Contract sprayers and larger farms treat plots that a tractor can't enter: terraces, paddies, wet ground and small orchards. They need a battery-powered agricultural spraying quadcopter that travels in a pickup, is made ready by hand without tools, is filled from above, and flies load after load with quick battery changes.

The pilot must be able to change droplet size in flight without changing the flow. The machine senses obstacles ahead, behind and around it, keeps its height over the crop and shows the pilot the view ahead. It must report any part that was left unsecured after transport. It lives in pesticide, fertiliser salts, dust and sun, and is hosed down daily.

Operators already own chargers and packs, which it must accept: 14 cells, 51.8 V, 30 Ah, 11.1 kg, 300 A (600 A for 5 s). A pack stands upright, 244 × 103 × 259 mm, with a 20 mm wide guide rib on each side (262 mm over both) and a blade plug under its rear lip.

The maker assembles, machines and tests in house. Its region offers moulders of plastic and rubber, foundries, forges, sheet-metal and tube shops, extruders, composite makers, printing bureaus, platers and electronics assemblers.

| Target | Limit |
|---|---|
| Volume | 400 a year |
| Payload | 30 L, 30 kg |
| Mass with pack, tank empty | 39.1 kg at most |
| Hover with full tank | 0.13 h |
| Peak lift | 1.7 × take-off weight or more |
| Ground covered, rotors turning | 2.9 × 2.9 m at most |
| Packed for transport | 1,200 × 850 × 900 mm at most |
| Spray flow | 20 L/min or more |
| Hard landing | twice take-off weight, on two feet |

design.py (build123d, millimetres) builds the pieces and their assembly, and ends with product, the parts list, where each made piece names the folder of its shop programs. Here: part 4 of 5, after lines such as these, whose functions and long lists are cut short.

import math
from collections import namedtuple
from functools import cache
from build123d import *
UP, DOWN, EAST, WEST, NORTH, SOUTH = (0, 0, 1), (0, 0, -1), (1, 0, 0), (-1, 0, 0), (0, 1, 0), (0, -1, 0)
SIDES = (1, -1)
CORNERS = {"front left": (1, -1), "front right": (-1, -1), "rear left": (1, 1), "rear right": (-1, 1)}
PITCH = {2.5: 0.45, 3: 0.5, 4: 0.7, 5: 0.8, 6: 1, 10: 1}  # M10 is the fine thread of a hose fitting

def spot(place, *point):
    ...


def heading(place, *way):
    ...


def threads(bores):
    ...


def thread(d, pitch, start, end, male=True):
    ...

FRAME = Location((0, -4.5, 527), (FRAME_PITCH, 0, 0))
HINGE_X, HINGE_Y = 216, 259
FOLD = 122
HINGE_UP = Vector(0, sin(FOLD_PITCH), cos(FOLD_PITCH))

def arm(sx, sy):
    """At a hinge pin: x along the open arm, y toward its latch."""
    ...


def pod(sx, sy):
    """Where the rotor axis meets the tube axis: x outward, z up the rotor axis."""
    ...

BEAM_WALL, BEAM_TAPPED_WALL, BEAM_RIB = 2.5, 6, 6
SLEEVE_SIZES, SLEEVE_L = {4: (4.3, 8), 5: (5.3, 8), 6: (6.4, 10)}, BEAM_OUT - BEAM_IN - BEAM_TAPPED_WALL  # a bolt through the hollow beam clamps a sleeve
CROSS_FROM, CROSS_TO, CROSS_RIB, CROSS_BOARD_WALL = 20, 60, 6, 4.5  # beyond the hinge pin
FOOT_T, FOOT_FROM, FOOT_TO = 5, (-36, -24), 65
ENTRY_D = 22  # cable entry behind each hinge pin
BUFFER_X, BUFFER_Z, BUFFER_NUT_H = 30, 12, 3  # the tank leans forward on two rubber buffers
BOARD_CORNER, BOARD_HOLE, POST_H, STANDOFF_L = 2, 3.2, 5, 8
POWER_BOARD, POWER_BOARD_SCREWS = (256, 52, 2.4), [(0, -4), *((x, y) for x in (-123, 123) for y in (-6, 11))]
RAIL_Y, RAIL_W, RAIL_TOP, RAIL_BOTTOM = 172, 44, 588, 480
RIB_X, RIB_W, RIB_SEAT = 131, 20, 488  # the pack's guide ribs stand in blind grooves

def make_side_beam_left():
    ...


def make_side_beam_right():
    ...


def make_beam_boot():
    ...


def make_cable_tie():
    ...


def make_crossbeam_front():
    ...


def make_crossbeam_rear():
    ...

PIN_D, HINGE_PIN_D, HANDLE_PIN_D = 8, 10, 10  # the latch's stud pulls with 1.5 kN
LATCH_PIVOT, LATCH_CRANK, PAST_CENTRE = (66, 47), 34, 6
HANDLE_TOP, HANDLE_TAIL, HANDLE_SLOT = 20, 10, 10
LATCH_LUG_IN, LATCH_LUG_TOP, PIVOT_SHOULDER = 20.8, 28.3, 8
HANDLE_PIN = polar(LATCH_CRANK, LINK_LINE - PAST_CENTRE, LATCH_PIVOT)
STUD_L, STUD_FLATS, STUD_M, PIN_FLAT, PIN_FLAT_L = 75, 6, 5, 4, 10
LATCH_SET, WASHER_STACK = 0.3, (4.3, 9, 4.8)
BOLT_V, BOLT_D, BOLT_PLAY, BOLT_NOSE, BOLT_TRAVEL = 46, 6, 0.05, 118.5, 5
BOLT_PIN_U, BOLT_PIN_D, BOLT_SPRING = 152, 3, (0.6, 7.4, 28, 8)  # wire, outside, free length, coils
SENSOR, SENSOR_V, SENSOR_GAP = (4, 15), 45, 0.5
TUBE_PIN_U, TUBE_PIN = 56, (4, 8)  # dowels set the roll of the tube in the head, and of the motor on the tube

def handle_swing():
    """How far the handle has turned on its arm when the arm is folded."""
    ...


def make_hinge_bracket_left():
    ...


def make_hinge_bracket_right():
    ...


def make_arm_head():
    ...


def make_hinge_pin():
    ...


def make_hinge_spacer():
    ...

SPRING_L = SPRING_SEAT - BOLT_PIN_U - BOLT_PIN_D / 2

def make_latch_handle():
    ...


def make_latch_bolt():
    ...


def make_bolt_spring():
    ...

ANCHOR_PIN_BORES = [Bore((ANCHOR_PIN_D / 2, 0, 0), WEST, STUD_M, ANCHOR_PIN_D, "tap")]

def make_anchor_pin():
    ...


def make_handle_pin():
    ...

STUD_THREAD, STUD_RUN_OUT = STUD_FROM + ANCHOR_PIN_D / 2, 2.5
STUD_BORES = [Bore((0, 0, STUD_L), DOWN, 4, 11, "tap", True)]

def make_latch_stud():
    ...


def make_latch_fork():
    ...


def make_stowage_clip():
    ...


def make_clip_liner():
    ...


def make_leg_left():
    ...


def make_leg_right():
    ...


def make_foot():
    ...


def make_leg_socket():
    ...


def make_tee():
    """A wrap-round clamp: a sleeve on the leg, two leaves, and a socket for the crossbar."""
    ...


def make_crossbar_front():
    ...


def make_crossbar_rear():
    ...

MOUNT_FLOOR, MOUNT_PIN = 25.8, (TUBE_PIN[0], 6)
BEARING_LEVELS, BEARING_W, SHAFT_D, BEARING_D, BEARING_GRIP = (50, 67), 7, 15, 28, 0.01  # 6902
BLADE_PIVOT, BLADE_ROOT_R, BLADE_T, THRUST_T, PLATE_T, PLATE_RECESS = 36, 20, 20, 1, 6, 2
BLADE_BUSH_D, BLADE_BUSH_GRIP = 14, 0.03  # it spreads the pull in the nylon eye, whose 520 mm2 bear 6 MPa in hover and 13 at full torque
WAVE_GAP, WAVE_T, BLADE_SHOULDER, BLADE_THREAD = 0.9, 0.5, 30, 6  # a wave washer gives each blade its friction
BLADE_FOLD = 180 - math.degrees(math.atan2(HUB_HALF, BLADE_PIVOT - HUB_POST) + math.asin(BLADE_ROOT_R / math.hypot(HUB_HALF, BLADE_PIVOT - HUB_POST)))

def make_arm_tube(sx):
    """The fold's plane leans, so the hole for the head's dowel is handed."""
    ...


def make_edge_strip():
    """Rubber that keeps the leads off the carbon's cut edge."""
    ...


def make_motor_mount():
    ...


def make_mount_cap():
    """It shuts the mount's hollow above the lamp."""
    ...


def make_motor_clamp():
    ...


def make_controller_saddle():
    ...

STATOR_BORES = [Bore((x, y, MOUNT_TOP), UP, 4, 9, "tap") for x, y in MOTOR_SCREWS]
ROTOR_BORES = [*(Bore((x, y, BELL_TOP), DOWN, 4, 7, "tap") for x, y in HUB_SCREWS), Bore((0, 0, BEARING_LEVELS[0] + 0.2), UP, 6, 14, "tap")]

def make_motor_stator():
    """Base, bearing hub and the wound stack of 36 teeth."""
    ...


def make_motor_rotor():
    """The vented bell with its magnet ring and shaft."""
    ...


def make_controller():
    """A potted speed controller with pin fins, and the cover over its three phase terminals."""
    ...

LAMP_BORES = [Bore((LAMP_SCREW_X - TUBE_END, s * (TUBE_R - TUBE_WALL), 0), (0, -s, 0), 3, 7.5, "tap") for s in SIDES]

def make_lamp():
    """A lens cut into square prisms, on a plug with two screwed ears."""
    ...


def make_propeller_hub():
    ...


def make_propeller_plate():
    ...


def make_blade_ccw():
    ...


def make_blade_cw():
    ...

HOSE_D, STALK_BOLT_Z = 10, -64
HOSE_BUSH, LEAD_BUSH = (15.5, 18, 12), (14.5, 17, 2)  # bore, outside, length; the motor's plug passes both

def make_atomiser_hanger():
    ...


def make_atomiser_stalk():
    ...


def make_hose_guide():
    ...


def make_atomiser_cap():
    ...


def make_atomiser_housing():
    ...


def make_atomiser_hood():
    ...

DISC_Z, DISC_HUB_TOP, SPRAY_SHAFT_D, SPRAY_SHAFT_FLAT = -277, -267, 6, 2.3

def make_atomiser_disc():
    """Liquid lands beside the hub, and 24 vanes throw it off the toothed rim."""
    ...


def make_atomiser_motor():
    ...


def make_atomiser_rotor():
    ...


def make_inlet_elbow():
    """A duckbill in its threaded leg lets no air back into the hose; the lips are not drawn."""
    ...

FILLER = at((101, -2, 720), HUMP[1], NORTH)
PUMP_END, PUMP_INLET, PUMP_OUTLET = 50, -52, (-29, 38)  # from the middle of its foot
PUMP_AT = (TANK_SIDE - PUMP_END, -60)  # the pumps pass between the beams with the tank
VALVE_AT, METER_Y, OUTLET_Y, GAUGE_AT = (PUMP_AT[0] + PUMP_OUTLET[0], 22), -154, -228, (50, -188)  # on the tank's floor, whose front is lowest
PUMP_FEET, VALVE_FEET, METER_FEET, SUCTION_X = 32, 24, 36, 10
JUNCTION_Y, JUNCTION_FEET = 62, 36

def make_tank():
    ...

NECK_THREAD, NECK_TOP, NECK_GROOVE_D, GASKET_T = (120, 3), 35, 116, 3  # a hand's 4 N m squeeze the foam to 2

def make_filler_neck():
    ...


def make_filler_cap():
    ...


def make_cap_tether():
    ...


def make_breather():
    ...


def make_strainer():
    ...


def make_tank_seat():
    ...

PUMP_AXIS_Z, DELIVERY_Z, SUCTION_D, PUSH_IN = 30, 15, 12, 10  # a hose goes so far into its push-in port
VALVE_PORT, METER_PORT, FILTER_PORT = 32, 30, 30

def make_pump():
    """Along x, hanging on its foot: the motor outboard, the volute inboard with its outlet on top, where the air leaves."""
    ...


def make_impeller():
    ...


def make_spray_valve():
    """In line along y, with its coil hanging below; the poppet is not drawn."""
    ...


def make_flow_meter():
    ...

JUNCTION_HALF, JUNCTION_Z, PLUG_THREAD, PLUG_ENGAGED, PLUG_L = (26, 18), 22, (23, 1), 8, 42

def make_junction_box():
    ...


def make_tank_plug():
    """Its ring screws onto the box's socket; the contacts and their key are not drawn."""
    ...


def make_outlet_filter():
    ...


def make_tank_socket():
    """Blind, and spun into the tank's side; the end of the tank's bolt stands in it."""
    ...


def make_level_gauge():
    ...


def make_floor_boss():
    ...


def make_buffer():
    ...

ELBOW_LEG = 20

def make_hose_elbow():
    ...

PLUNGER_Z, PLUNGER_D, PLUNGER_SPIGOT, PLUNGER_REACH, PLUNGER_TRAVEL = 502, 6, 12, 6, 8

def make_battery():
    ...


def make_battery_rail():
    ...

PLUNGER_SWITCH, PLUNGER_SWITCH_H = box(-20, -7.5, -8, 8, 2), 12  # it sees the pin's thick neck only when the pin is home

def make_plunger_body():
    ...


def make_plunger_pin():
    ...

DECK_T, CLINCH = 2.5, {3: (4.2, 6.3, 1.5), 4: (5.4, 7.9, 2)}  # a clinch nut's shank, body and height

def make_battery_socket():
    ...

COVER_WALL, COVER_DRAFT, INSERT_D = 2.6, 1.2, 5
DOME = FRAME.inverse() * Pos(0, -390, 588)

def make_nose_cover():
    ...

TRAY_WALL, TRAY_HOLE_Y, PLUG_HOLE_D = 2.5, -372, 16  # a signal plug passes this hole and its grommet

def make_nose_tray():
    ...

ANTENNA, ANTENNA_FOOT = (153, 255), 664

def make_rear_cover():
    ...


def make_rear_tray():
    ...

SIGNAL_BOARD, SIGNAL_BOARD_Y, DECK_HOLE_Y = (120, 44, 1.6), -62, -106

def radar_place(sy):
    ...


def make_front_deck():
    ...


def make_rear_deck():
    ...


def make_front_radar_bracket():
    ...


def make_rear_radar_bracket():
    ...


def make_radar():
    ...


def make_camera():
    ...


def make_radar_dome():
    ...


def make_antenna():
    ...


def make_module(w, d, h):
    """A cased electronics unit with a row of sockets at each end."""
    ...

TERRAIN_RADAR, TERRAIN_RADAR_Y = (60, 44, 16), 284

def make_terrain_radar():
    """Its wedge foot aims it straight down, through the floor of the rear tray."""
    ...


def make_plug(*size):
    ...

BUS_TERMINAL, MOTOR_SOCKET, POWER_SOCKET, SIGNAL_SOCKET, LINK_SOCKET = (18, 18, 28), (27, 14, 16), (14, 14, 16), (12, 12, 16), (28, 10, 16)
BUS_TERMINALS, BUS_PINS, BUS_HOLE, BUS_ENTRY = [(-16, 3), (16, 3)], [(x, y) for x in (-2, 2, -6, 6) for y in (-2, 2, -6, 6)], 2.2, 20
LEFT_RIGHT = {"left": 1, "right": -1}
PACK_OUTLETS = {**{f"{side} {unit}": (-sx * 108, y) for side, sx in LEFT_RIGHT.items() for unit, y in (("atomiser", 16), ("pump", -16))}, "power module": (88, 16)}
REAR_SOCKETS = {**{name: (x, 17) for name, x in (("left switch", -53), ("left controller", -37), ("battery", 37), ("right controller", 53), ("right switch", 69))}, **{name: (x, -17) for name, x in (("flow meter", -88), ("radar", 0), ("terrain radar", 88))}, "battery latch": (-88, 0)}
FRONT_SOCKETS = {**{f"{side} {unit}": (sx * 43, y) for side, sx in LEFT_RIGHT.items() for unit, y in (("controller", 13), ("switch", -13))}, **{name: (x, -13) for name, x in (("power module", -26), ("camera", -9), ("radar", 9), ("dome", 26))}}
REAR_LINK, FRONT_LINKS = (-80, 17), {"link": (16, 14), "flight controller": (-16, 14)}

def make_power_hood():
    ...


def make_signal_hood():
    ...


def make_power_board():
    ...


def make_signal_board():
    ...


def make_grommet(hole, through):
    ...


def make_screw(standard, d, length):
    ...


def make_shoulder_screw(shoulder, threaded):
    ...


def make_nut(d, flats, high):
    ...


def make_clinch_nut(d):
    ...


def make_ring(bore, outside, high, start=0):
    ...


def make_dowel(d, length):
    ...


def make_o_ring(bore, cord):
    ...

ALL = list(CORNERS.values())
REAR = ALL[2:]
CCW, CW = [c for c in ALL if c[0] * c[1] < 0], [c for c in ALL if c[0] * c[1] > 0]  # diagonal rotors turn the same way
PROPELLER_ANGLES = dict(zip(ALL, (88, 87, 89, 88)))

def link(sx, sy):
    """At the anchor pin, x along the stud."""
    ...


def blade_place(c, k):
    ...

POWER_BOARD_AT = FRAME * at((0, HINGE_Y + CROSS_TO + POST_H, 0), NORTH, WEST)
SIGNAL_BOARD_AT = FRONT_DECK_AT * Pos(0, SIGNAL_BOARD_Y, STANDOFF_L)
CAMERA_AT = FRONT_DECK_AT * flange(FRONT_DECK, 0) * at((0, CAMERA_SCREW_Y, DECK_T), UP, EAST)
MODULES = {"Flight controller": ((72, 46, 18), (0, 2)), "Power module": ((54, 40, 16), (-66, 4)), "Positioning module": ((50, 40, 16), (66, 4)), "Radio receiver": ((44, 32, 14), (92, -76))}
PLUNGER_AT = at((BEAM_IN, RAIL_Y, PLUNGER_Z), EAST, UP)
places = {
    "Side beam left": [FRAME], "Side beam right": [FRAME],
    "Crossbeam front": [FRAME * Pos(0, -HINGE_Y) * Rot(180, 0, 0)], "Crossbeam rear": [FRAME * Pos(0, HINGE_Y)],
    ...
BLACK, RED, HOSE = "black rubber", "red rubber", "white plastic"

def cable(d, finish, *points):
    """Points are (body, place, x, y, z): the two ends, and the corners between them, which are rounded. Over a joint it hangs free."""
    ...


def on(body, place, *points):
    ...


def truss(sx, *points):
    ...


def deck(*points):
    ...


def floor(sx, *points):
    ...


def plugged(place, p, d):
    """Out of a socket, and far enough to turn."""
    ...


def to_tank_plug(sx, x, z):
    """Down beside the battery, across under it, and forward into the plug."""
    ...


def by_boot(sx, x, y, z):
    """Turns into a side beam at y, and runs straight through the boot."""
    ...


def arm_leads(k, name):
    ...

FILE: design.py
def side_leads(hand, sx):
    """Under the tank, and from end to end of the body."""
    outer, inner = places["Hose elbow"][sx < 0::2]
    seated, turn = ELBOW_LEG - PUSH_IN, VALVE_AT[1] + VALVE_PORT + 35
    entry = HINGE_Y + CROSS_TO + POST_H + POWER_BOARD[2] + BUS_ENTRY, BUS_TERMINALS[0][1] + BUS_TERMINAL[1] / 2
    knee = spot(FRAME, sx * BUS_TERMINALS[1][0], entry[0], entry[1] + 42.5)
    mast = on("frame", Location(), (sx * ANTENNA[0], ANTENNA[1], ANTENNA_FOOT - 11), (sx * ANTENNA[0], ANTENNA[1], 626))
    to_module = deck((-78, -38, 14), (-60, -27, 14), (58, -27, 14), (58, -13, 11)) if sx < 0 else deck((78, -38, 12), (78, -13, 12))
    return [
        cable(SUCTION_D, HOSE, *floor(sx, (SUCTION_X, OUTLET_Y + FILTER_PORT - PUSH_IN, PUMP_AXIS_Z), (SUCTION_X, METER_Y - METER_PORT + PUSH_IN, PUMP_AXIS_Z))),
        cable(SUCTION_D, HOSE, *floor(sx, (SUCTION_X, METER_Y + METER_PORT - PUSH_IN, PUMP_AXIS_Z), (SUCTION_X, METER_Y + METER_PORT + 8, PUMP_AXIS_Z), (-4.5, PUMP_AT[1], PUMP_AXIS_Z), (PUMP_AT[0] + PUMP_INLET + PUSH_IN, PUMP_AT[1], PUMP_AXIS_Z))),
        cable(HOSE_D, HOSE, *floor(sx, (VALVE_AT[0], PUMP_AT[1] + PUMP_OUTLET[1] - PUSH_IN, DELIVERY_Z), (VALVE_AT[0], VALVE_AT[1] - VALVE_PORT + PUSH_IN, DELIVERY_Z))),
        cable(HOSE_D, HOSE, *floor(sx, (VALVE_AT[0], VALVE_AT[1] + VALVE_PORT - PUSH_IN, DELIVERY_Z), (VALVE_AT[0], turn, DELIVERY_Z)), *on("frame", inner, (0, 0, 84), (0, 0, seated))),
        cable(HOSE_D, HOSE, *on("frame", inner, (seated, 0, 0)), *on("frame", outer, (seated, 0, 0))),
        cable(3, BLACK, *floor(sx, (VALVE_AT[0], VALVE_AT[1] - 14, 44), (VALVE_AT[0], -6, 44), (PUMP_AT[0], PUMP_AT[1] + 42, PUMP_AXIS_Z), (PUMP_AT[0], PUMP_AT[1] + 23, PUMP_AXIS_Z))),
        cable(4, BLACK, *plugged(POWER_BOARD_AT, PACK_OUTLETS[f"{hand} pump"], 4), *truss(sx, (100, 354, -43), (82, 325, -38), (82, 272, -36), (100, 252, -25), (127, 228, -27), (130, 200, -92)), *to_tank_plug(sx, 2.5, 2)),
        cable(4, BLACK, *floor(sx, (JUNCTION_HALF[0], JUNCTION_Y + 12, PUMP_AXIS_Z), (122, JUNCTION_Y + 12, PUMP_AXIS_Z), (122, PUMP_AT[1] + 23, PUMP_AXIS_Z))),
        cable(11, RED if sx > 0 else BLACK, *on("frame", Location(), (knee.X, 273, knee.Z), tuple(knee)), *truss(sx, (BUS_TERMINALS[1][0], *entry))),
        cable(2.5, BLACK, *mast, *truss(sx, (157, 340, 36)), *by_boot(sx, 162, 346, 9.5), *truss(sx, (159, 285, 12.5), (159, 225, 12.5), (157, 150, 20), (157, -170, 20), (164, -215, -12), (164, -285, -12)), *by_boot(sx, 161.5, -343, -9.5)[::-1], *truss(sx, (78, -337, -12)), *to_module),
    ]


def harness():
    rear, front = (lambda name, d=3: plugged(POWER_BOARD_AT, REAR_SOCKETS[name], d)), (lambda name, d=3: plugged(SIGNAL_BOARD_AT, FRONT_SOCKETS[name], d))
    through_beam = lambda sx: [*by_boot(sx, 165.5, 358, 7.2), *truss(sx, (170.5, 282, 12), (170.5, 225, 12), (170.5, 150, 18), (170.5, -110, 18), (170.5, -215, -10), (170.5, -282, -10)), *by_boot(sx, 165.4, -348, -8)[::-1]]
    under_deck = lambda x, y: deck((x, DECK_HOLE_Y + y, -22))
    return [
        *(lead for k, name in enumerate(CORNERS) for lead in arm_leads(k, name)), *(lead for side in LEFT_RIGHT.items() for lead in side_leads(*side)),
        cable(5, BLACK, *plugged(POWER_BOARD_AT, REAR_LINK, 5), *through_beam(1), *truss(1, (102, -344, -8), (102, -344, 72)), *plugged(SIGNAL_BOARD_AT, FRONT_LINKS["link"], 5)[::-1]),
        cable(4, BLACK, *plugged(POWER_BOARD_AT, PACK_OUTLETS["power module"], 4), *through_beam(-1), *truss(-1, (83, -344, -8)), *deck((-83, -45, 10), (-83, -13, 10))),
        cable(4, BLACK, *front("power module", 4), *deck((-68, -62, 39), (-68, -32, 10), (-68, -13, 10))),
        cable(5, BLACK, *plugged(SIGNAL_BOARD_AT, FRONT_LINKS["flight controller"], 5), *deck((-16, 39, 42.5), (-16, 39, 9), (-16, 22, 9))),
        cable(3, BLACK, *deck((22, -18, 10), (22, -30, 10), (50, -30, 10), (50, -13, 10))),
        cable(3, BLACK, *deck((12, -18, 8), (12, -33.5, 6), (69, -33.5, 6), (80, -50, 9), (80, -63, 9))),
        cable(3, BLACK, *front("dome"), *on("frame", FRAME * DOME, (0, 0, -30), (0, 0, -14))),
        cable(3, BLACK, *front("camera"), *deck((-3, DECK_HOLE_Y + 2, 35.5)), *under_deck(-3, 2), *on("frame", CAMERA_AT, (-42, 0, -14), (-42, 0, 0))),
        cable(3, BLACK, *deck((80, -89, 10), (80, -102, 10), (3, DECK_HOLE_Y + 2, 14)), *under_deck(3, 2), *on("frame", CAMERA_AT, (42, 0, -14), (42, 0, 0))),
        cable(3, BLACK, *front("radar"), *deck((0, DECK_HOLE_Y - 3, 35.5)), *under_deck(0, -3), *truss(1, (0, TRAY_HOLE_Y, -22), (0, TRAY_HOLE_Y, -62)), *on("frame", radar_place(-1), (0, 0, -16), (0, 0, 0))),
        cable(3, BLACK, *rear("radar"), *truss(1, (0, 352.5, -38), (0, 360, -52)), *on("frame", radar_place(1), (0, 0, -13), (0, 0, 0))),
        cable(3, BLACK, *rear("terrain radar"), *truss(-1, (88, 352, -42), (66, 325, -48), (56, TERRAIN_RADAR_Y, -81), (TERRAIN_RADAR[0] / 2, TERRAIN_RADAR_Y, -81))),
        cable(3, BLACK, *rear("battery"), *truss(-1, (37, 350, 42)), *on("frame", Location(), (-37, 273, 634))),
        cable(2.5, BLACK, *rear("battery latch", 2.5), *truss(1, (116, 350, -6), (115, 350, -36), (113, 272, -35.5), (116, 252, -25), (131.5, 231, -27)), *on("frame", PLUNGER_AT, (-14, -32, PLUNGER_SWITCH_H / 2), (-14, -8, PLUNGER_SWITCH_H / 2))),
        cable(3, BLACK, *rear("flow meter"), *truss(1, (88, 352, -42), (76, 325, -38), (76, 272, -36), (95, 251, -25), (123, 227, -27), (126, 200, -92)), *to_tank_plug(1, 0, -2)),
        cable(3, BLACK, *floor(1, (0, JUNCTION_Y - JUNCTION_HALF[1], 10), (0, METER_Y + 19, 10))),
        cable(2.5, BLACK, *floor(-1, (*GAUGE_AT, 12), (*GAUGE_AT, 22), (GAUGE_AT[0], METER_Y - 12, 22), (26, METER_Y - 12, 22))),
    ]


# ---------------------------------------------------------------- order of assembly
def names(piece, group=None, groups=4):
    """The copies of a piece, or those of one corner or side."""
    count = len(places[piece])
    numbers = range(count) if group is None else range(group * count // groups, (group + 1) * count // groups)
    return [f"{piece}-{n + 1}" for n in numbers]


def put(copies, way, travel):
    return {"put": copies, "from": [round(v, 5) for v in way], "travel": travel}


def axial(copies, travel, way=UP):
    """Steps for copies that go in along an axis of their own; parallel ones go together."""
    steps = {}
    for copy in copies:
        piece, number = copy.rsplit("-", 1)
        steps.setdefault(tuple(round(v, 5) + 0.0 for v in heading(places[piece][int(number) - 1], *way)), []).append(copy)
    return [put(group, direction, travel) for direction, group in steps.items()]


def group(name, steps, way, travel):
    return [{"group": name, "steps": steps}, put([f"@{name}"], way, travel)]


def leg_steps(side):
    name, steps = ("Leg left-1", "Leg right-1")[side], []
    for k in (side, side + 2):
        steps += [{"put": names("Foot", k), "along": name}, *axial(names("Foot screw", k) + names("Foot nut", k), 16), *axial(names("Tee", k), 380), *axial(names("Leg socket", k), 50), *axial(names("Leg clamp screw", k), 20), *axial(names("Tee screw", k) + names("Tee nut", k), 14)]
    return [{"put": [name]}, *steps]


def atomiser_steps(k):
    n = lambda piece: names(piece, k, 2)
    up = heading(pod(*REAR[k]), *UP)
    return [{"put": n("Atomiser housing")}, put(n("Atomiser motor") + n("Atomiser rotor"), up, 80), put(n("Atomiser hood"), -up, 25), *axial(n("Atomiser motor screw"), 45), *axial(n("Inlet elbow"), 10), put(n("Atomiser disc"), -up, 14), *axial(n("Disc screw"), 10),
            put(n("Atomiser seal"), up, 10), put(n("Atomiser cap"), up, 12), *axial(n("Atomiser cap screw"), 30), put(n("Atomiser stalk"), up, 16), *axial(n("Hose guide"), 10, EAST)]


def edge_strips(k):
    """Each tube has a hole for the controller's leads, and a rear one another for the hose."""
    return names("Edge strip")[k::2] if ALL[k] in REAR else names("Edge strip")[k:k + 1]


def arm_tube(k):
    return f"Arm tube {list(CORNERS)[k].split()[1]}-{k // 2 + 1}"


def hinge_bracket_of(k):
    return f"Hinge bracket {list(CORNERS)[k].split()[1]}-{k // 2 + 1}"


def arm_steps(k, name):
    n, c = (lambda piece: names(piece, k)), ALL[k]
    up, along, aside = heading(pod(*c), *UP), heading(pod(*c), *EAST), heading(arm(*c), *NORTH)
    lower, upper = map(list, zip(n("Bearing outer ring"), n("Bearing inner ring")))
    motor = [{"put": n("Motor stator")}, put(upper, up, 10), put(n("Motor rotor"), up, 35), put(n("Bearing spacer"), -up, 28), put(lower, -up, 18), *axial(n("Shaft retainer"), 10), *axial(n("Retainer screw"), 22), put(n("Motor mount"), -up, 10), *axial(n("Motor screw"), 40), put(n("Mount dowel"), -up, 10)]
    steps = [{"put": n("Arm head")}, put([arm_tube(k)], along, 80), put(n("Tube dowel"), aside, 40), *axial(n("Pinch screw"), 25), put(n("Arm sensor"), along, 24), *axial(edge_strips(k), 10), *group(f"{name} motor", motor, up, 30), put(n("Motor clamp"), -up, 35), *axial(n("Mount screw"), 40),
             put(n("Speed controller"), up, 20), put(n("Controller saddle"), -up, 45), *axial(n("Saddle screw"), 16), put(n("Mount cap"), along, 10), put(n("Lamp"), along, 20), *axial(n("Lamp screw"), 12)]
    if c in REAR:
        own = lambda piece: names(piece, k - 2, 2)
        hanger = [{"put": own("Atomiser hanger")}, put(own("Hose bush") + own("Lead bush"), up, 22)]
        steps += [*group(f"{name} hanger", hanger, -up, 10), *axial(own("Hanger screw"), 45), *group(f"{name} atomiser", atomiser_steps(k - 2), -up, 35), *axial(own("Stalk bolt") + own("Stalk nut"), 44)]
    handle = [{"group": f"{name} handle", "steps": [{"put": n("Latch handle")}, *axial(n("Handle pin"), 45)]}, {"put": [f"@{name} handle"], "path": [list(along * 2), list(aside * 45)]}]
    bolt = [put(n("Bolt spring"), aside, 16), *axial(n("Latch bolt"), 80), *axial(n("Bolt pin"), 24), *axial(n("Latch fork"), 10), *axial(n("Fork screw"), 32)]
    return [*axial(n("Anchor pin"), 60), *axial(n("Latch stud"), 50), *axial(n("Hinge spacer"), 10), *group(f"{name} arm", steps, along, 110), *axial(n("Hinge pin"), 85), *axial(n("Hinge washer"), 6), *axial(n("Hinge screw"), 16),
            *handle, *axial(n("Latch pivot"), 18), put(n("Latch washers"), heading(link(*c), *NORTH), 20), *axial(n("Stud screw"), 50), *bolt]


def blades(c):
    return names("Blade CCW", CCW.index(c), 2) if c in CCW else names("Blade CW", CW.index(c), 2)


def propeller_steps(k):
    n, washers = (lambda piece: names(piece, k)), names("Thrust washer", k)
    return [step for copies in (n("Propeller hub"), washers[::2], blades(ALL[k]), n("Blade bush"), washers[1::2], n("Wave washer"), n("Propeller plate"), n("Blade bolt"), n("Hub screw")) for step in axial(copies, 50)]


def order():
    a = lambda travel, *pieces: [step for piece in pieces for step in axial(names(piece), travel)]
    up, down = heading(FRAME, *UP), heading(FRAME, *DOWN)
    sockets, links, inserts, cover, nuts = (names(p) for p in ("Signal socket", "Link socket", "Cover insert", "Cover screw", "Radar nut"))
    rear = len(REAR_SOCKETS)
    clinched = lambda sheet, fasteners, way, to=UP: group(sheet.lower(), [{"put": [sheet]}, *axial(fasteners, 10, to)], way, 10)
    steps = [{"put": ["Side beam left-1"]}, put(["Crossbeam front-1", "Crossbeam rear-1"], WEST, 20), put(["Side beam right-1"], WEST, 20), *a(26, "Truss sleeve", "Bracket sleeve", "Clip sleeve", "Tank sleeve"), put(names("Hinge bracket left"), EAST, 20), put(names("Hinge bracket right"), WEST, 20), *a(70, "Truss bolt", "Web bolt", "Bracket washer", "Bracket bolt"), *a(12, "Cable grommet"), *axial(names("Beam boot"), 10, NORTH), *({"put": [tie], "in_place": "tied"} for tie in names("Cable tie"))]
    steps += [*axial(names("Stowage clip"), 10, EAST), *a(25, "Clip liner"), *a(40, "Clip washer", "Clip screw"), put(["Battery rail-1"], WEST, 10), put(["Battery rail-2"], EAST, 10), *a(32, "Rail screw", "Tank seat", "Seat screw"), *a(12, "Buffer nut", "Tank buffer")]
    steps += group("landing gear", [*leg_steps(0), put(["Crossbar front-1", "Crossbar rear-1"], WEST, 35), *group("right leg", leg_steps(1), WEST, 35), *a(40, "Crossbar bolt", "Crossbar nut")], down, 80) + a(40, "Socket screw")
    steps += a(10, "Board post") + group("power board", [{"put": ["Power board-1"]}, *a(10, "Bus terminal", "Motor socket", "Power socket"), *axial(sockets[:rear] + links[:1], 10)], heading(FRAME, *NORTH), 10) + a(40, "Power hood", "Power board screw")
    steps += clinched("Front deck-1", names("Standoff"), up, DOWN) + clinched("Rear deck-1", names("Battery socket nut"), up) + clinched("Rear radar bracket-1", nuts[4:], down)
    steps += [*a(12, "Deck screw"), *axial(["Deck grommet-1"], 12), *axial(["Radar-2"], 30), *axial(names("Radar screw", 1, 2), 30), *a(10, "Battery socket"), *a(45, "Battery socket screw"), *a(10, *MODULES)]
    steps += group("signal board", [{"put": ["Signal board-1"]}, *axial(sockets[rear:] + links[1:], 10)], up, 10) + a(26, "Signal hood", "Signal board screw") + a(12, "Camera", "Camera screw")
    for k, name in enumerate(CORNERS):
        steps += arm_steps(k, name)
    steps += group("nose", [{"put": ["Nose cover-1"]}, *axial(inserts[:4], 12), *a(20, "Radar dome", "Dome nut")], up, 130) + axial(cover[:4], 14)
    steps += group("tail", [{"put": ["Rear cover-1"]}, *axial(inserts[4:], 12), *a(20, "Antenna", "Antenna nut")], UP, 130) + axial(cover[4:], 14)
    steps += [put(["Nose tray-1"], down, 40), *axial(["Deck grommet-2"], 12), *clinched("Front radar bracket-1", nuts[:4], down), *a(30, "Nose tray screw", "Radar bracket screw"), *axial(["Radar-1"], 30), *axial(names("Radar screw", 0, 2), 30), {"group": "rear tray", "steps": [{"put": ["Rear tray-1"]}, *a(60, "Terrain radar")]}, {"put": ["@rear tray"], "path": [list(down * 150), [0, 260, 0]]}, *a(70, "Rear tray screw")]
    tank = [{"put": ["Tank-1"]}, *a(20, "Floor boss", "Tank socket", "Outlet filter"), *a(115, "Level gauge"), *(put([p, i], down, 10) for p, i in zip(names("Pump"), names("Impeller"))), *a(16, "Spray valve", "Flow meter", "Junction box", "Pump screw", "Filler neck"), *a(110, "Strainer")]
    steps += group("tank", tank, UP, 290) + a(55, "Tank bolt") + a(12, "Tank plug") + group("cap", [{"put": ["Filler cap-1"]}, *axial(["Cap gasket-1"], 35, DOWN)], heading(FILLER, *UP), 35)
    steps += [{"put": ["Cap tether-1"], "in_place": "opened"}, *a(12, "Breather")]  # the tether's ring is stretched over the neck before the cap goes on
    steps += [put([e], (sx, 0, 0), 30) for e, sx in zip(names("Hose elbow")[::-1], SIDES[::-1] * 2)]
    return steps + [step for k in range(4) for step in propeller_steps(k)] + [put(["Battery-1"], UP, 270), put(["Plunger body-1", "Plunger pin-1"], EAST, 25), *a(18, "Plunger screw")]


# ---------------------------------------------------------------- what moves
ON_ARM = ("Arm head", "Arm sensor", "Tube dowel", "Mount dowel", "Lamp screw", "Pinch screw", "Hinge pin", "Hinge washer", "Hinge screw", "Motor mount", "Mount cap", "Motor clamp", "Motor stator", "Bearing outer ring", "Motor screw", "Mount screw", "Speed controller", "Controller saddle", "Saddle screw", "Lamp")
ON_REAR_ARM = ("Atomiser hanger", "Hose bush", "Lead bush", "Hanger screw", "Atomiser stalk", "Stalk bolt", "Stalk nut", "Hose guide", "Atomiser cap", "Atomiser cap screw", "Atomiser seal", "Atomiser housing", "Atomiser hood", "Atomiser motor", "Atomiser motor screw", "Inlet elbow")
ON_ROTOR = ("Motor rotor", "Bearing inner ring", "Bearing spacer", "Shaft retainer", "Retainer screw", "Propeller hub", "Propeller plate", "Hub screw", "Blade bolt", "Thrust washer", "Wave washer")

SQUEEZE = 0.27
HANDLE_SWING = math.floor(handle_swing() * 10) / 10
# For transport the blades are turned in along the arms; then the front arms fold, and the rear ones over them.
BLADE_SPLAY = 1.5  # away from the body
BLADES_IN = {f"{name} blade {j + 1}": 180 * (1 - j) - sx * sy * BLADE_SPLAY - PROPELLER_ANGLES[sx, sy] for name, (sx, sy) in CORNERS.items() for j in (0, 1)}


def latches(end):
    return {f"{name} latch": HANDLE_SWING for name, c in CORNERS.items() if c[1] == end}


def bolts(end):
    return {f"{name} bolt": BOLT_TRAVEL for name, c in CORNERS.items() if c[1] == end}


def hinge(name, base, moves, place, way=UP, **more):
    return {"name": name, "type": "hinge", "on": base, "moves": moves, "at": list(place.position), "axis": list(heading(place, *way)), **more}


def mechanism():
    bodies, joints, loops, drives, stops, bends, springs = {"frame": ["Side beam left-1"]}, [], [], [], [], [], []
    for k, (name, c) in enumerate(CORNERS.items()):
        of = lambda pieces, k=k, groups=4: [copy for piece in pieces for copy in names(piece, k, groups)]
        limb, rotor, handle, stud, bolt = (f"{name} {part}" for part in ("arm", "rotor", "handle", "stud", "bolt"))
        tube, head = arm_tube(k), f"Arm head-{k + 1}"
        bodies |= {limb: [*of(ON_ARM), tube, *edge_strips(k), *(of(ON_REAR_ARM, k - 2, 2) if c in REAR else [])], rotor: of(ON_ROTOR), handle: of(("Latch handle", "Latch pivot", "Bolt spring")), stud: of(("Anchor pin", "Latch stud", "Handle pin", "Latch washers", "Stud screw")), bolt: of(("Latch bolt", "Bolt pin", "Latch fork", "Fork screw"))}
        after = BLADES_IN | (bolts(-1) | latches(-1) if c in REAR else {}) | {bolt: BOLT_TRAVEL}
        # Open, the bolt under its hook holds the handle, and the handle the arm; folded, the clip holds both.
        joints += [hinge(f"{name} fold", "frame", limb, arm(*c), DOWN, range=[-SQUEEZE, FOLD], after=after, holds_by=[f"Clip liner-{k + 1}", tube]), hinge(f"{name} latch", limb, handle, arm(*c) * Pos(*LATCH_PIVOT), range=[0, HANDLE_SWING], after=after, holds_by=[f"Latch bolt-{k + 1}", head]), hinge(stud, "frame", stud, link(*c))]
        joints.append(hinge(bolt, handle, bolt, places["Latch bolt"][k], type="slide", range=[0, BOLT_TRAVEL]))
        springs.append({"copy": f"Bolt spring-{k + 1}", "from": [bolt, list(spot(places["Bolt spring"][k], 0, 0, 0))], "to": [handle, list(spot(places["Bolt spring"][k], 0, 0, SPRING_L))]})
        loops.append({"between": [handle, stud], "at": list(spot(arm(*c), *HANDLE_PIN)), "axis": list(HINGE_UP)})
        stops += [{"joint": f"{name} fold", "at": 0, "between": [head, hinge_bracket_of(k)]}, *({"joint": bolt, "at": end, "between": of(("Bolt pin", "Latch handle"))} for end in (0, BOLT_TRAVEL))]
        bends.append([f"Clip liner-{k + 1}", tube])
        joints.append(hinge(rotor, limb, rotor, pod(*c), UP if c in CCW else DOWN))
        drives.append({"joint": rotor, "by": of(("Motor stator", "Motor rotor")), "rated": 7.2, "peak": 14, "speed": 29400})  # 2,600 W at 3,450 rpm; 140 A at 0.1 N m/A
        for j, copy in enumerate(blades(c)):
            bodies[f"{name} blade {j + 1}"] = [copy, names("Blade bush", k)[j]]
            joints.append(hinge(f"{name} blade {j + 1}", rotor, f"{name} blade {j + 1}", blade_place(c, j), range=[-round(BLADE_FOLD, 1), round(BLADE_FOLD, 1)], holds_by=[names("Thrust washer", k)[2 * j + 1], copy]))
    for k, side in enumerate(("left", "right")):
        disc, pump = f"{side} atomiser", f"{side} pump"
        bodies |= {disc: [f"{piece}-{k + 1}" for piece in ("Atomiser rotor", "Atomiser disc", "Disc screw")], pump: [f"Impeller-{k + 1}"]}
        joints += [hinge(disc, f"rear {side} arm", disc, pod(*REAR[k]) * Pos(0, 0, DISC_Z)), hinge(pump, "frame", pump, places["Impeller"][k])]
        drives += [{"joint": disc, "by": [f"Atomiser motor-{k + 1}", f"Atomiser rotor-{k + 1}"], "rated": 0.3, "peak": 0.4, "speed": 72000}, {"joint": pump, "by": [f"Pump-{k + 1}", f"Impeller-{k + 1}"], "rated": 0.1, "peak": 0.15, "speed": 54000}]
    bodies |= {"battery": ["Battery-1"], "plunger": ["Plunger pin-1"], "cap": ["Filler cap-1", "Cap gasket-1", "Breather-1"]}
    joints += [{"name": "battery", "type": "slide", "on": "frame", "moves": "battery", "at": [0, RAIL_Y, RIB_SEAT], "axis": list(UP), "range": [0, 270], "comes_out": True, "after": {"plunger": PLUNGER_TRAVEL}, "holds_by": ["Plunger pin-1", "Battery-1"]},
               hinge("plunger", "frame", "plunger", PLUNGER_AT, type="slide", range=[0, PLUNGER_TRAVEL]),
               hinge("cap", "frame", "cap", FILLER, type="screw", pitch=NECK_THREAD[1], range=[0, 1800], comes_out=True)]
    return {"bodies": bodies, "joints": joints, "loops": loops, "drives": drives, "stops": stops, "bends": bends, "springs": springs, "slings": [["Cap tether-1", "frame", "cap"]]}

def joins():
    pairs = lambda first, second, how: [[a, b, how] for a, b in zip(names(first), names(second))]
    to = lambda piece, copy, how: [[a, copy, how] for a in names(piece)]
    on_tubes = lambda piece, how: [[a, arm_tube(k), how] for k, a in enumerate(names(piece))]
    legs, inserts = ["Leg left-1", "Leg right-1"] * 2, names("Cover insert")
    signal, links, rear = names("Signal socket"), names("Link socket"), len(REAR_SOCKETS)
    boards = {"Power": [*names("Bus terminal"), *names("Motor socket"), *names("Power socket"), *signal[:rear], *links[:1]], "Signal": signal[rear:] + links[1:]}
    return [*on_tubes("Arm head", "glue"), *on_tubes("Lamp", "glue"), *([a, arm_tube(k), "glue"] for k in range(4) for a in edge_strips(k)), *on_tubes("Motor clamp", "clamp"), *on_tubes("Controller saddle", "clamp"), *pairs("Clip liner", "Stowage clip", "glue"), *pairs("Mount cap", "Motor mount", "glue"),
            *pairs("Tube dowel", "Arm head", "press"), *pairs("Mount dowel", "Motor mount", "press"), *pairs("Bolt pin", "Latch bolt", "press"), *([a, b, "press"] for k, c in enumerate(ALL) for a, b in zip(names("Blade bush", k), blades(c))),
            *([a, hinge_bracket_of(k), "press"] for k in range(4) for a in names("Hinge spacer", k)), *pairs("Arm sensor", "Arm head", "glue"), *([a, b, how] for piece, how in (("Cable grommet", "snap"), ("Beam boot", "glue")) for a, b in zip(names(piece), ["Side beam left-1", "Side beam right-1"] * 2)), *pairs("Cable tie", "Beam boot", "tie"),
            *([a, b, "clamp"] for piece in ("Foot", "Tee", "Leg socket") for a, b in zip(names(piece), legs)),
            *([f"Bearing outer ring-{n + 1}", f"Motor stator-{n // 2 + 1}", "press"] for n in range(8)), *([f"Bearing inner ring-{n + 1}", f"Motor rotor-{n // 2 + 1}", "press"] for n in range(8)),
            *pairs("Atomiser stalk", "Atomiser cap", "glue"), *pairs("Hose guide", "Atomiser stalk", "glue"), *pairs("Hose bush", "Atomiser hanger", "glue"), *pairs("Lead bush", "Atomiser hanger", "glue"),
            ["Filler neck-1", "Tank-1", "weld"], ["Strainer-1", "Tank-1", "rests"], ["Breather-1", "Filler cap-1", "snap"], ["Cap gasket-1", "Filler cap-1", "press"], *to("Floor boss", "Tank-1", "weld"), *to("Tank socket", "Tank-1", "weld"), ["Outlet filter-1", "Tank-1", "weld"], ["Level gauge-1", "Tank-1", "weld"],
            *(["Tank-1", copy, "rests"] for copy in ("Side beam left-1", "Side beam right-1", *names("Tank seat"))),  # it lifts out with its pumps, once its two bolts, its two hoses and its plug are pulled
            *([a, "Nose cover-1" if k < 4 else "Rear cover-1", "press"] for k, a in enumerate(inserts)),  # sunk in hot
            *([f"{name}-1", "Front deck-1", "glue"] for name in MODULES), ["Terrain radar-1", "Rear tray-1", "glue"],  # on damping foam tape
            ["Deck grommet-1", "Front deck-1", "snap"], ["Deck grommet-2", "Nose tray-1", "snap"], *to("Standoff", "Front deck-1", "press"), *to("Battery socket nut", "Rear deck-1", "press"), *([a, "Front radar bracket-1" if k < 4 else "Rear radar bracket-1", "press"] for k, a in enumerate(names("Radar nut"))),
            *([a, f"{board} board-1", "solder"] for board, sockets in boards.items() for a in sockets), ["Power hood-1", "Crossbeam rear-1", "glue"], ["Signal hood-1", "Front deck-1", "glue"]]


BLACK_ANODISED = "#1d1d1f anodised aluminium"
GREY_ANODISED = "#3a3b3d anodised aluminium"
BLACK_PLASTIC = "#1b1b1c plastic"
COVER_GREY = "#78828f plastic"
MOTOR = "brushless outrunner motor 114 mm, 14S, 95 rpm/V, 2600 W continuous, 7350 W peak"
SPRAY_MOTOR = "sealed brushless atomiser motor 36 mm, 14S 500 W, with built-in driver"
PUMP = "brushless motor 14S 150 W with impeller pump head, 12 L/min, and a 12 V outlet for its valve"
PLUNGER = "flanged spring latch with a bevelled 6 mm pin that can't turn, 8 mm stroke, 12 mm spigot, and a built-in sealed 12 V switch that sees the pin home"

if __name__ == "__main__":
    assembly = Compound(children=[
        *[place * make_side_beam_left() for place in places["Side beam left"]],  # Side beam left
        *[place * make_side_beam_right() for place in places["Side beam right"]],  # Side beam right
        *[place * make_crossbeam_front() for place in places["Crossbeam front"]],  # Crossbeam front
        *[place * make_crossbeam_rear() for place in places["Crossbeam rear"]],  # Crossbeam rear
        *[place * make_hinge_bracket_left() for place in places["Hinge bracket left"]],  # Hinge bracket left
        *[place * make_hinge_bracket_right() for place in places["Hinge bracket right"]],  # Hinge bracket right
        *[place * make_ring(*SLEEVE_SIZES[6], SLEEVE_L) for place in places["Truss sleeve"]],  # Truss sleeve
        *[place * make_ring(*SLEEVE_SIZES[5], SLEEVE_L) for place in places["Bracket sleeve"]],  # Bracket sleeve
        *[place * make_ring(*SLEEVE_SIZES[4], SLEEVE_L) for place in places["Clip sleeve"]],  # Clip sleeve
        *[place * make_screw("ISO7380", 6, 50) for place in places["Truss bolt"]],  # Truss bolt
        *[place * make_screw("ISO7380", 6, 60) for place in places["Web bolt"]],  # Web bolt
        *[place * make_ring(5.3, 10, 1) for place in places["Bracket washer"]],  # Bracket washer
        *[place * make_screw("ISO7380", 5, 35) for place in places["Bracket bolt"]],  # Bracket bolt
        *[place * make_grommet(ENTRY_D, FOOT_T + BEAM_WALL) for place in places["Cable grommet"]],  # Cable grommet
        *[place * make_beam_boot() for place in places["Beam boot"]],  # Beam boot
        *[place * make_cable_tie() for place in places["Cable tie"]],  # Cable tie
        *[place * make_plug(SENSOR[0], *SENSOR) for place in places["Arm sensor"]],  # Arm sensor
        *[place * make_stowage_clip() for place in places["Stowage clip"]],  # Stowage clip
        *[place * make_clip_liner() for place in places["Clip liner"]],  # Clip liner
        *[place * make_ring(4.3, 9, 0.8) for place in places["Clip washer"]],  # Clip washer
        *[place * make_screw("ISO7380", 4, 35) for place in places["Clip screw"]],  # Clip screw
        *[place * make_leg_left() for place in places["Leg left"]],  # Leg left
        *[place * make_leg_right() for place in places["Leg right"]],  # Leg right
        *[place * make_foot() for place in places["Foot"]],  # Foot
        *[place * make_screw("ISO7380", 3, 12) for place in places["Foot screw"]],  # Foot screw
        *[place * make_nut(3, 5.5, 2.4) for place in places["Foot nut"]],  # Foot nut
        *[place * make_leg_socket() for place in places["Leg socket"]],  # Leg socket
        *[place * make_screw("ISO7380", 5, 20) for place in places["Socket screw"]],  # Socket screw
        *[place * make_screw("ISO4762", 4, 16) for place in places["Leg clamp screw"]],  # Leg clamp screw
        *[place * make_tee() for place in places["Tee"]],  # Tee
        *[place * make_screw("ISO7380", 3, 12) for place in places["Tee screw"]],  # Tee screw
        *[place * make_nut(3, 5.5, 2.4) for place in places["Tee nut"]],  # Tee nut
        *[place * make_screw("ISO7380", 4, 35) for place in places["Crossbar bolt"]],  # Crossbar bolt
        *[place * make_nut(4, 7, 5) for place in places["Crossbar nut"]],  # Crossbar nut
        *[place * make_crossbar_front() for place in places["Crossbar front"]],  # Crossbar front
        *[place * make_crossbar_rear() for place in places["Crossbar rear"]],  # Crossbar rear
        *[place * make_arm_head() for place in places["Arm head"]],  # Arm head
        *[place * make_arm_tube(1) for place in places["Arm tube left"]],  # Arm tube left
        *[place * make_arm_tube(-1) for place in places["Arm tube right"]],  # Arm tube right
        *[place * make_dowel(*TUBE_PIN) for place in places["Tube dowel"]],  # Tube dowel
        *[place * make_screw("ISO4762", 4, 20) for place in places["Pinch screw"]],  # Pinch screw
        *[place * make_edge_strip() for place in places["Edge strip"]],  # Edge strip
        *[place * make_hinge_pin() for place in places["Hinge pin"]],  # Hinge pin
        *[place * make_hinge_spacer() for place in places["Hinge spacer"]],  # Hinge spacer
        *[place * make_ring(5.3, 15, 1.2) for place in places["Hinge washer"]],  # Hinge washer
        *[place * make_screw("ISO7380", 5, 12) for place in places["Hinge screw"]],  # Hinge screw
        *[place * make_latch_handle() for place in places["Latch handle"]],  # Latch handle
        *[place * make_shoulder_screw(PIVOT_SHOULDER, 9) for place in places["Latch pivot"]],  # Latch pivot
        *[place * make_latch_bolt() for place in places["Latch bolt"]],  # Latch bolt
        *[place * make_bolt_spring() for place in places["Bolt spring"]],  # Bolt spring
        *[place * make_dowel(BOLT_PIN_D, 2 * HANDLE_TAIL) for place in places["Bolt pin"]],  # Bolt pin
        *[place * make_latch_fork() for place in places["Latch fork"]],  # Latch fork
        *[place * make_screw("ISO7380", 3, 8) for place in places["Fork screw"]],  # Fork screw
        *[place * make_anchor_pin() for place in places["Anchor pin"]],  # Anchor pin
        *[place * make_handle_pin() for place in places["Handle pin"]],  # Handle pin
        *[place * make_latch_stud() for place in places["Latch stud"]],  # Latch stud
        *[place * make_ring(*WASHER_STACK) for place in places["Latch washers"]],  # Latch washers
        *[place * make_screw("ISO4762", 4, 20) for place in places["Stud screw"]],  # Stud screw
        *[place * make_motor_mount() for place in places["Motor mount"]],  # Motor mount
        *[place * make_mount_cap() for place in places["Mount cap"]],  # Mount cap
        *[place * make_dowel(*MOUNT_PIN) for place in places["Mount dowel"]],  # Mount dowel
        *[place * make_motor_clamp() for place in places["Motor clamp"]],  # Motor clamp
        *[place * make_motor_stator() for place in places["Motor stator"]],  # Motor stator
        *[place * make_motor_rotor() for place in places["Motor rotor"]],  # Motor rotor
        *[place * make_ring(19.3, BEARING_D, BEARING_W) for place in places["Bearing outer ring"]],  # Bearing outer ring
        *[place * make_ring(SHAFT_D, 19.2, BEARING_W) for place in places["Bearing inner ring"]],  # Bearing inner ring
        *[place * make_ring(SHAFT_D + 0.1, 18, BEARING_LEVELS[1] - BEARING_LEVELS[0] - BEARING_W) for place in places["Bearing spacer"]],  # Bearing spacer
        *[place * make_ring(6.4, 18, 1.6) for place in places["Shaft retainer"]],  # Shaft retainer
        *[place * make_screw("ISO7380", 6, 12) for place in places["Retainer screw"]],  # Retainer screw
        *[place * make_screw("ISO4762", 4, 12) for place in places["Motor screw"]],  # Motor screw
        *[place * make_screw("ISO4762", 4, 20) for place in places["Mount screw"]],  # Mount screw
        *[place * make_controller() for place in places["Speed controller"]],  # Speed controller
        *[place * make_controller_saddle() for place in places["Controller saddle"]],  # Controller saddle
        *[place * make_screw("ISO4762", 3, 12) for place in places["Saddle screw"]],  # Saddle screw
        *[place * make_lamp() for place in places["Lamp"]],  # Lamp
        *[place * make_screw("ISO7380", 3, 8) for place in places["Lamp screw"]],  # Lamp screw
        *[place * make_propeller_hub() for place in places["Propeller hub"]],  # Propeller hub
        *[place * make_propeller_plate() for place in places["Propeller plate"]],  # Propeller plate
        *[place * make_screw("ISO4762", 4, 45) for place in places["Hub screw"]],  # Hub screw
        *[place * make_shoulder_screw(BLADE_SHOULDER, BLADE_THREAD) for place in places["Blade bolt"]],  # Blade bolt
        *[place * make_ring(8.2, 24, THRUST_T) for place in places["Thrust washer"]],  # Thrust washer
        *[place * make_ring(8.4, 16, WAVE_T) for place in places["Wave washer"]],  # Wave washer
        *[place * make_ring(PIN_D + 0.05, BLADE_BUSH_D, BLADE_T) for place in places["Blade bush"]],  # Blade bush
        *[place * make_blade_ccw() for place in places["Blade CCW"]],  # Blade CCW
        *[place * make_blade_cw() for place in places["Blade CW"]],  # Blade CW
        *[place * make_atomiser_hanger() for place in places["Atomiser hanger"]],  # Atomiser hanger
        *[place * make_ring(*HOSE_BUSH) for place in places["Hose bush"]],  # Hose bush
        *[place * make_ring(*LEAD_BUSH) for place in places["Lead bush"]],  # Lead bush
        *[place * make_screw("ISO4762", 3, 10) for place in places["Hanger screw"]],  # Hanger screw
        *[place * make_atomiser_stalk() for place in places["Atomiser stalk"]],  # Atomiser stalk
        *[place * make_screw("ISO7380", 4, 40) for place in places["Stalk bolt"]],  # Stalk bolt
        *[place * make_nut(4, 7, 5) for place in places["Stalk nut"]],  # Stalk nut
        *[place * make_hose_guide() for place in places["Hose guide"]],  # Hose guide
        *[place * make_atomiser_cap() for place in places["Atomiser cap"]],  # Atomiser cap
        *[place * make_atomiser_housing() for place in places["Atomiser housing"]],  # Atomiser housing
        *[place * make_screw("ISO4762", 2.5, 12) for place in places["Atomiser cap screw"]],  # Atomiser cap screw
        *[place * make_o_ring(36, 2) for place in places["Atomiser seal"]],  # Atomiser seal
        *[place * make_atomiser_hood() for place in places["Atomiser hood"]],  # Atomiser hood
        *[place * make_atomiser_disc() for place in places["Atomiser disc"]],  # Atomiser disc
        *[place * make_atomiser_motor() for place in places["Atomiser motor"]],  # Atomiser motor
        *[place * make_atomiser_rotor() for place in places["Atomiser rotor"]],  # Atomiser rotor
        *[place * make_screw("ISO4762", 3, 25) for place in places["Atomiser motor screw"]],  # Atomiser motor screw
        *[place * make_screw("ISO7380", 3, 8) for place in places["Disc screw"]],  # Disc screw
        *[place * make_inlet_elbow() for place in places["Inlet elbow"]],  # Inlet elbow
        *[place * make_tank() for place in places["Tank"]],  # Tank
        *[place * make_filler_neck() for place in places["Filler neck"]],  # Filler neck
        *[place * make_strainer() for place in places["Strainer"]],  # Strainer
        *[place * make_ring(108, 117, GASKET_T) for place in places["Cap gasket"]],  # Cap gasket
        *[place * make_filler_cap() for place in places["Filler cap"]],  # Filler cap
        *[place * make_cap_tether() for place in places["Cap tether"]],  # Cap tether
        *[place * make_breather() for place in places["Breather"]],  # Breather
        *[place * make_tank_seat() for place in places["Tank seat"]],  # Tank seat
        *[place * make_screw("ISO4762", 4, 20) for place in places["Seat screw"]],  # Seat screw
        *[place * make_buffer() for place in places["Tank buffer"]],  # Tank buffer
        *[place * make_nut(6, 10, BUFFER_NUT_H) for place in places["Buffer nut"]],  # Buffer nut
        *[place * make_tank_socket() for place in places["Tank socket"]],  # Tank socket
        *[place * make_ring(*SLEEVE_SIZES[6], SLEEVE_L) for place in places["Tank sleeve"]],  # Tank sleeve
        *[place * make_screw("ISO7380", 6, 50) for place in places["Tank bolt"]],  # Tank bolt
        *[place * make_floor_boss() for place in places["Floor boss"]],  # Floor boss
        *[place * make_screw("ISO4762", 4, 12) for place in places["Pump screw"]],  # Pump screw
        *[place * make_pump() for place in places["Pump"]],  # Pump
        *[place * make_impeller() for place in places["Impeller"]],  # Impeller
        *[place * make_spray_valve() for place in places["Spray valve"]],  # Spray valve
        *[place * make_flow_meter() for place in places["Flow meter"]],  # Flow meter
        *[place * make_outlet_filter() for place in places["Outlet filter"]],  # Outlet filter
        *[place * make_level_gauge() for place in places["Level gauge"]],  # Level gauge
        *[place * make_junction_box() for place in places["Junction box"]],  # Junction box
        *[place * make_tank_plug() for place in places["Tank plug"]],  # Tank plug
        *[place * make_hose_elbow() for place in places["Hose elbow"]],  # Hose elbow
        *[place * make_battery() for place in places["Battery"]],  # Battery
        *[place * make_battery_socket() for place in places["Battery socket"]],  # Battery socket
        *[place * make_screw("ISO4762", 4, 12) for place in places["Battery socket screw"]],  # Battery socket screw
        *[place * make_clinch_nut(4) for place in places["Battery socket nut"]],  # Battery socket nut
        *[place * make_battery_rail() for place in places["Battery rail"]],  # Battery rail
        *[place * make_screw("ISO4762", 4, 20) for place in places["Rail screw"]],  # Rail screw
        *[place * make_plunger_body() for place in places["Plunger body"]],  # Plunger body
        *[place * make_plunger_pin() for place in places["Plunger pin"]],  # Plunger pin
        *[place * make_screw("ISO4762", 4, 16) for place in places["Plunger screw"]],  # Plunger screw
        *[place * make_front_deck() for place in places["Front deck"]],  # Front deck
        *[place * make_grommet(PLUG_HOLE_D, DECK_T) for place in places["Deck grommet"]],  # Deck grommet
        *[place * make_rear_deck() for place in places["Rear deck"]],  # Rear deck
        *[place * make_screw("ISO7380", 4, 8) for place in places["Deck screw"]],  # Deck screw
        *[place * make_nose_cover() for place in places["Nose cover"]],  # Nose cover
        *[place * make_nose_tray() for place in places["Nose tray"]],  # Nose tray
        *[place * make_rear_cover() for place in places["Rear cover"]],  # Rear cover
        *[place * make_rear_tray() for place in places["Rear tray"]],  # Rear tray
        *[place * make_ring(4, INSERT_D, 8, -8) for place in places["Cover insert"]],  # Cover insert
        *[place * make_screw("ISO7380", 4, 10) for place in places["Cover screw"]],  # Cover screw
        *[place * make_screw("ISO7380", 4, 16) for place in places["Nose tray screw"]],  # Nose tray screw
        *[place * make_screw("ISO7380", 4, 20) for place in places["Radar bracket screw"]],  # Radar bracket screw
        *[place * make_screw("ISO7380", 4, 8) for place in places["Rear tray screw"]],  # Rear tray screw
        *[place * make_radar_dome() for place in places["Radar dome"]],  # Radar dome
        *[place * make_nut(16, 24, 8) for place in places["Dome nut"]],  # Dome nut
        *[place * make_antenna() for place in places["Antenna"]],  # Antenna
        *[place * make_nut(10, 16, 5) for place in places["Antenna nut"]],  # Antenna nut
        *[place * make_front_radar_bracket() for place in places["Front radar bracket"]],  # Front radar bracket
        *[place * make_rear_radar_bracket() for place in places["Rear radar bracket"]],  # Rear radar bracket
        *[place * make_radar() for place in places["Radar"]],  # Radar
        *[place * make_screw("ISO4762", 3, 20) for place in places["Radar screw"]],  # Radar screw
        *[place * make_clinch_nut(3) for place in places["Radar nut"]],  # Radar nut
        *[place * make_terrain_radar() for place in places["Terrain radar"]],  # Terrain radar
        *[place * make_camera() for place in places["Camera"]],  # Camera
        *[place * make_screw("ISO7380", 3, 8) for place in places["Camera screw"]],  # Camera screw
        *[place * make_module(*MODULES["Flight controller"][0]) for place in places["Flight controller"]],  # Flight controller
        *[place * make_module(*MODULES["Power module"][0]) for place in places["Power module"]],  # Power module
        *[place * make_module(*MODULES["Positioning module"][0]) for place in places["Positioning module"]],  # Positioning module
        *[place * make_module(*MODULES["Radio receiver"][0]) for place in places["Radio receiver"]],  # Radio receiver
        *[place * make_power_board() for place in places["Power board"]],  # Power board
        *[place * make_signal_board() for place in places["Signal board"]],  # Signal board
        *[place * make_power_hood() for place in places["Power hood"]],  # Power hood
        *[place * make_signal_hood() for place in places["Signal hood"]],  # Signal hood
        *[place * make_ring(3.2, 6, POST_H) for place in places["Board post"]],  # Board post
        *[place * make_screw("ISO7380", 3, 25) for place in places["Power board screw"]],  # Power board screw
        *[place * make_ring(3, CLINCH[3][0], STANDOFF_L) for place in places["Standoff"]],  # Standoff
        *[place * make_screw("ISO7380", 3, 16) for place in places["Signal board screw"]],  # Signal board screw
        *[place * make_plug(*BUS_TERMINAL) for place in places["Bus terminal"]],  # Bus terminal
        *[place * make_plug(*MOTOR_SOCKET) for place in places["Motor socket"]],  # Motor socket
        *[place * make_plug(*POWER_SOCKET) for place in places["Power socket"]],  # Power socket
        *[place * make_plug(*SIGNAL_SOCKET) for place in places["Signal socket"]],  # Signal socket
        *[place * make_plug(*LINK_SOCKET) for place in places["Link socket"]],  # Link socket
    ])

    at_work = {**{f"{name} rotor": 1080 for name in CORNERS}, **{f"{side} {unit}": 2160 for side in ("left", "right") for unit in ("atomiser", "pump")}}
    product = {
        "name": "Agricultural spraying quadcopter, 30 L",
        "yearly": 400,
        "pieces": {  # screws without a locking patch or a nylon nut go in with threadlocker
            "Side beam left": {"folder": "side_beam_left", "material": "aluminium 6063-T6", "finish": BLACK_ANODISED},
            "Side beam right": {"folder": "side_beam_right", "material": "aluminium 6063-T6", "finish": BLACK_ANODISED},
            "Crossbeam front": {"folder": "crossbeam_front", "material": "aluminium 6063-T6", "finish": BLACK_ANODISED},
            "Crossbeam rear": {"folder": "crossbeam_rear", "material": "aluminium 6063-T6", "finish": BLACK_ANODISED},
            "Hinge bracket left": {"folder": "hinge_bracket_left", "material": "aluminium 6061-T6", "finish": BLACK_ANODISED},
            "Hinge bracket right": {"folder": "hinge_bracket_right", "material": "aluminium 6061-T6", "finish": BLACK_ANODISED},
            "Truss sleeve": {"bought": "aluminium spacer 6.4 x 10 x 24", "finish": "aluminium", "material": "aluminium 6061-T6", "grams": 3},
            "Bracket sleeve": {"bought": "aluminium spacer 5.3 x 8 x 24", "finish": "aluminium", "material": "aluminium 6061-T6", "grams": 1.8},
            "Clip sleeve": {"bought": "aluminium spacer 4.3 x 8 x 24", "finish": "aluminium", "material": "aluminium 6061-T6", "grams": 2.3},
            "Truss bolt": {"bought": "ISO7380 M6x50 A2"},
            "Web bolt": {"bought": "ISO7380 M6x60 A4-80"},
            "Bracket washer": {"bought": "ISO7089 M5", "material": "stainless steel 304"},
            "Bracket bolt": {"bought": "ISO7380 M5x35 A2"},
            "Cable grommet": {"bought": "cable grommet 22 x 19", "finish": "black rubber", "material": "rubber EPDM", "grams": 3},
            "Beam boot": {"folder": "beam_boot", "material": "rubber EPDM", "finish": "black rubber"},
            "Cable tie": {"bought": "nylon cable tie 3.6 x 140", "finish": BLACK_PLASTIC, "material": "PA6", "grams": 0.6},
            "Arm sensor": {"bought": "potted inductive barrel switch 4 x 15, 12 V, range 1.5 mm", "finish": "stainless steel", "material": "stainless steel 304", "grams": 2},
            "Stowage clip": {"folder": "stowage_clip", "material": "PA6-GF30", "finish": BLACK_PLASTIC},
            "Clip liner": {"folder": "clip_liner", "material": "rubber EPDM", "finish": "black rubber"},
            "Clip washer": {"bought": "ISO7089 M4", "material": "stainless steel 304"},
            "Clip screw": {"bought": "ISO7380 M4x35 A2"},
            "Leg left": {"folder": "leg_left", "material": "aluminium 6061-T6", "finish": "#1d1d1f paint"},
            "Leg right": {"folder": "leg_right", "material": "aluminium 6061-T6", "finish": "#1d1d1f paint"},
            "Foot": {"folder": "foot", "material": "rubber EPDM", "finish": "black rubber"},
            "Foot screw": {"bought": "ISO7380 M3x12 A2"},
            "Foot nut": {"bought": "ISO4032 M3", "material": "stainless steel 304"},
            "Leg socket": {"folder": "leg_socket", "material": "aluminium A356", "finish": "#1d1d1f paint"},
            "Socket screw": {"bought": "ISO7380 M5x20 A2"},
            "Leg clamp screw": {"bought": "ISO4762 M4x16 A2"},
            "Tee": {"folder": "tee", "material": "PA6-GF30", "finish": BLACK_PLASTIC},
            "Tee screw": {"bought": "ISO7380 M3x12 A2"},
            "Tee nut": {"bought": "ISO4032 M3", "material": "stainless steel 304"},
            "Crossbar bolt": {"bought": "ISO7380 M4x35 A2"},
            "Crossbar nut": {"bought": "ISO10511 M4", "material": "stainless steel 304"},
            "Crossbar front": {"folder": "crossbar_front", "material": "aluminium 6061-T6", "finish": BLACK_ANODISED},
            "Crossbar rear": {"folder": "crossbar_rear", "material": "aluminium 6061-T6", "finish": BLACK_ANODISED},
            "Arm head": {"folder": "arm_head", "material": "aluminium A356", "finish": "#1d1d1f paint"},
            "Arm tube left": {"bought": "woven carbon tube 45 x 41 x 725, drilled left-handed", "finish": "#222224 plastic", "material": "carbon fibre", "grams": 300},
            "Arm tube right": {"bought": "woven carbon tube 45 x 41 x 725, drilled right-handed", "finish": "#222224 plastic", "material": "carbon fibre", "grams": 300},
            "Tube dowel": {"bought": "ISO2338 4x8", "material": "stainless steel 304"},
            "Pinch screw": {"bought": "ISO4762 M4x20 A2"},
            "Edge strip": {"bought": "rubber edge strip 1.2, for a 20 mm hole", "finish": "black rubber", "material": "rubber EPDM", "grams": 0.3},
            "Hinge pin": {"folder": "hinge_pin", "material": "stainless steel 420", "finish": "stainless steel"},
            "Hinge spacer": {"folder": "hinge_spacer", "material": "acetal (POM)", "finish": BLACK_PLASTIC},
            "Hinge washer": {"bought": "ISO 7093 large washer M5", "finish": "stainless steel", "material": "stainless steel 304", "grams": 1.5},
            "Hinge screw": {"bought": "ISO7380 M5x12 A2 patch-locked"},
            "Latch handle": {"folder": "latch_handle", "material": "aluminium 6061-T6", "finish": BLACK_ANODISED},
            "Latch pivot": {"bought": "low-head shoulder screw 8 x 8, M6, patch-locked", "finish": "stainless steel", "material": "stainless steel 304", "grams": 7, "threads": [thread(6, 1, (0, 0, -PIVOT_SHOULDER), (0, 0, -PIVOT_SHOULDER - 9))]},
            "Latch bolt": {"folder": "latch_bolt", "material": "stainless steel 430", "finish": "stainless steel"},
            "Bolt spring": {"folder": "bolt_spring", "material": "stainless steel 304", "finish": "stainless steel"},
            "Bolt pin": {"bought": "ISO2338 3x20", "material": "stainless steel 304"},
            "Latch fork": {"folder": "latch_fork", "material": "stainless steel 304", "finish": "#2a2a2c paint"},
            "Fork screw": {"bought": "ISO7380 M3x8 A2 patch-locked"},
            "Anchor pin": {"folder": "anchor_pin", "material": "stainless steel 316", "finish": "stainless steel", "threads": threads(ANCHOR_PIN_BORES)},
            "Handle pin": {"folder": "handle_pin", "material": "stainless steel 303", "finish": "stainless steel"},
            "Latch stud": {"folder": "latch_stud", "material": "stainless steel 316", "finish": "stainless steel", "threads": [thread(STUD_M, PITCH[STUD_M], (0, 0, -STUD_RUN_OUT), (0, 0, -STUD_THREAD)), *threads(STUD_BORES)]},
            "Latch washers": {"bought": "pack of four conical spring washers DIN 6796 M4 in series, 5.2 free, 3.7 kN/mm", "finish": "stainless steel", "material": "stainless steel 304", "grams": 1.5},
            "Stud screw": {"bought": "ISO4762 M4x20 A4-80 patch-locked"},
            "Motor mount": {"folder": "motor_mount", "material": "aluminium 6063-T6", "finish": GREY_ANODISED},
            "Mount cap": {"folder": "mount_cap", "material": "rubber EPDM", "finish": "black rubber"},
            "Mount dowel": {"bought": "ISO2338 4x6", "material": "stainless steel 304"},
            "Motor clamp": {"folder": "motor_clamp", "material": "aluminium 6063-T6", "finish": GREY_ANODISED},
            "Motor stator": {"bought": MOTOR, "finish": "copper", "material": "copper", "grams": 860, "threads": threads(STATOR_BORES)},
            "Motor rotor": {"bought": MOTOR, "finish": "#2b2c2e anodised aluminium", "material": "aluminium 6061-T6", "grams": 500, "threads": threads(ROTOR_BORES)},
            "Bearing outer ring": {"bought": "BEARING 6902"},
            "Bearing inner ring": {"bought": "BEARING 6902"},
            "Bearing spacer": {"bought": "ground bearing spacer 15.1 x 18 x 10", "finish": "stainless steel", "material": "stainless steel 304", "grams": 6},  # the retainer clamps the inner rings on it
            "Shaft retainer": {"bought": "ISO 7093 large washer M6", "finish": "stainless steel", "material": "stainless steel 304", "grams": 3},
            "Retainer screw": {"bought": "ISO7380 M6x12 A2 patch-locked"},
            "Motor screw": {"bought": "ISO4762 M4x12 A2 patch-locked"},
            "Mount screw": {"bought": "ISO4762 M4x20 A2 patch-locked"},
            "Speed controller": {"bought": "potted sensorless speed controller 14S 150 A", "finish": GREY_ANODISED, "material": "aluminium 6061-T6", "grams": 390},
            "Controller saddle": {"folder": "controller_saddle", "material": "aluminium 6063-T6", "finish": GREY_ANODISED},
            "Saddle screw": {"bought": "ISO4762 M3x12 A2"},
            "Lamp": {"bought": "LED navigation lamp 12 V 2 W, plug for 41 mm bore", "finish": "clear", "material": "PC", "grams": 25, "threads": threads(LAMP_BORES)},
            "Lamp screw": {"bought": "ISO7380 M3x8 A2"},
            "Propeller hub": {"folder": "propeller_hub", "material": "aluminium 7075-T6", "finish": BLACK_ANODISED},
            "Propeller plate": {"folder": "propeller_plate", "material": "aluminium 7075-T6", "finish": BLACK_ANODISED},
            "Hub screw": {"bought": "ISO4762 M4x45 A2 patch-locked"},
            "Blade bolt": {"bought": "low-head shoulder screw 8 x 30, M6, class 12.9, patch-locked", "finish": "blackened steel", "material": "alloy steel 42CrMo4", "grams": 15.5, "threads": [thread(6, 1, (0, 0, -BLADE_SHOULDER), (0, 0, -BLADE_SHOULDER - BLADE_THREAD))]},
            "Thrust washer": {"bought": "nylon thrust washer 8 x 24 x 1", "finish": BLACK_PLASTIC, "material": "PA6", "grams": 0.5},
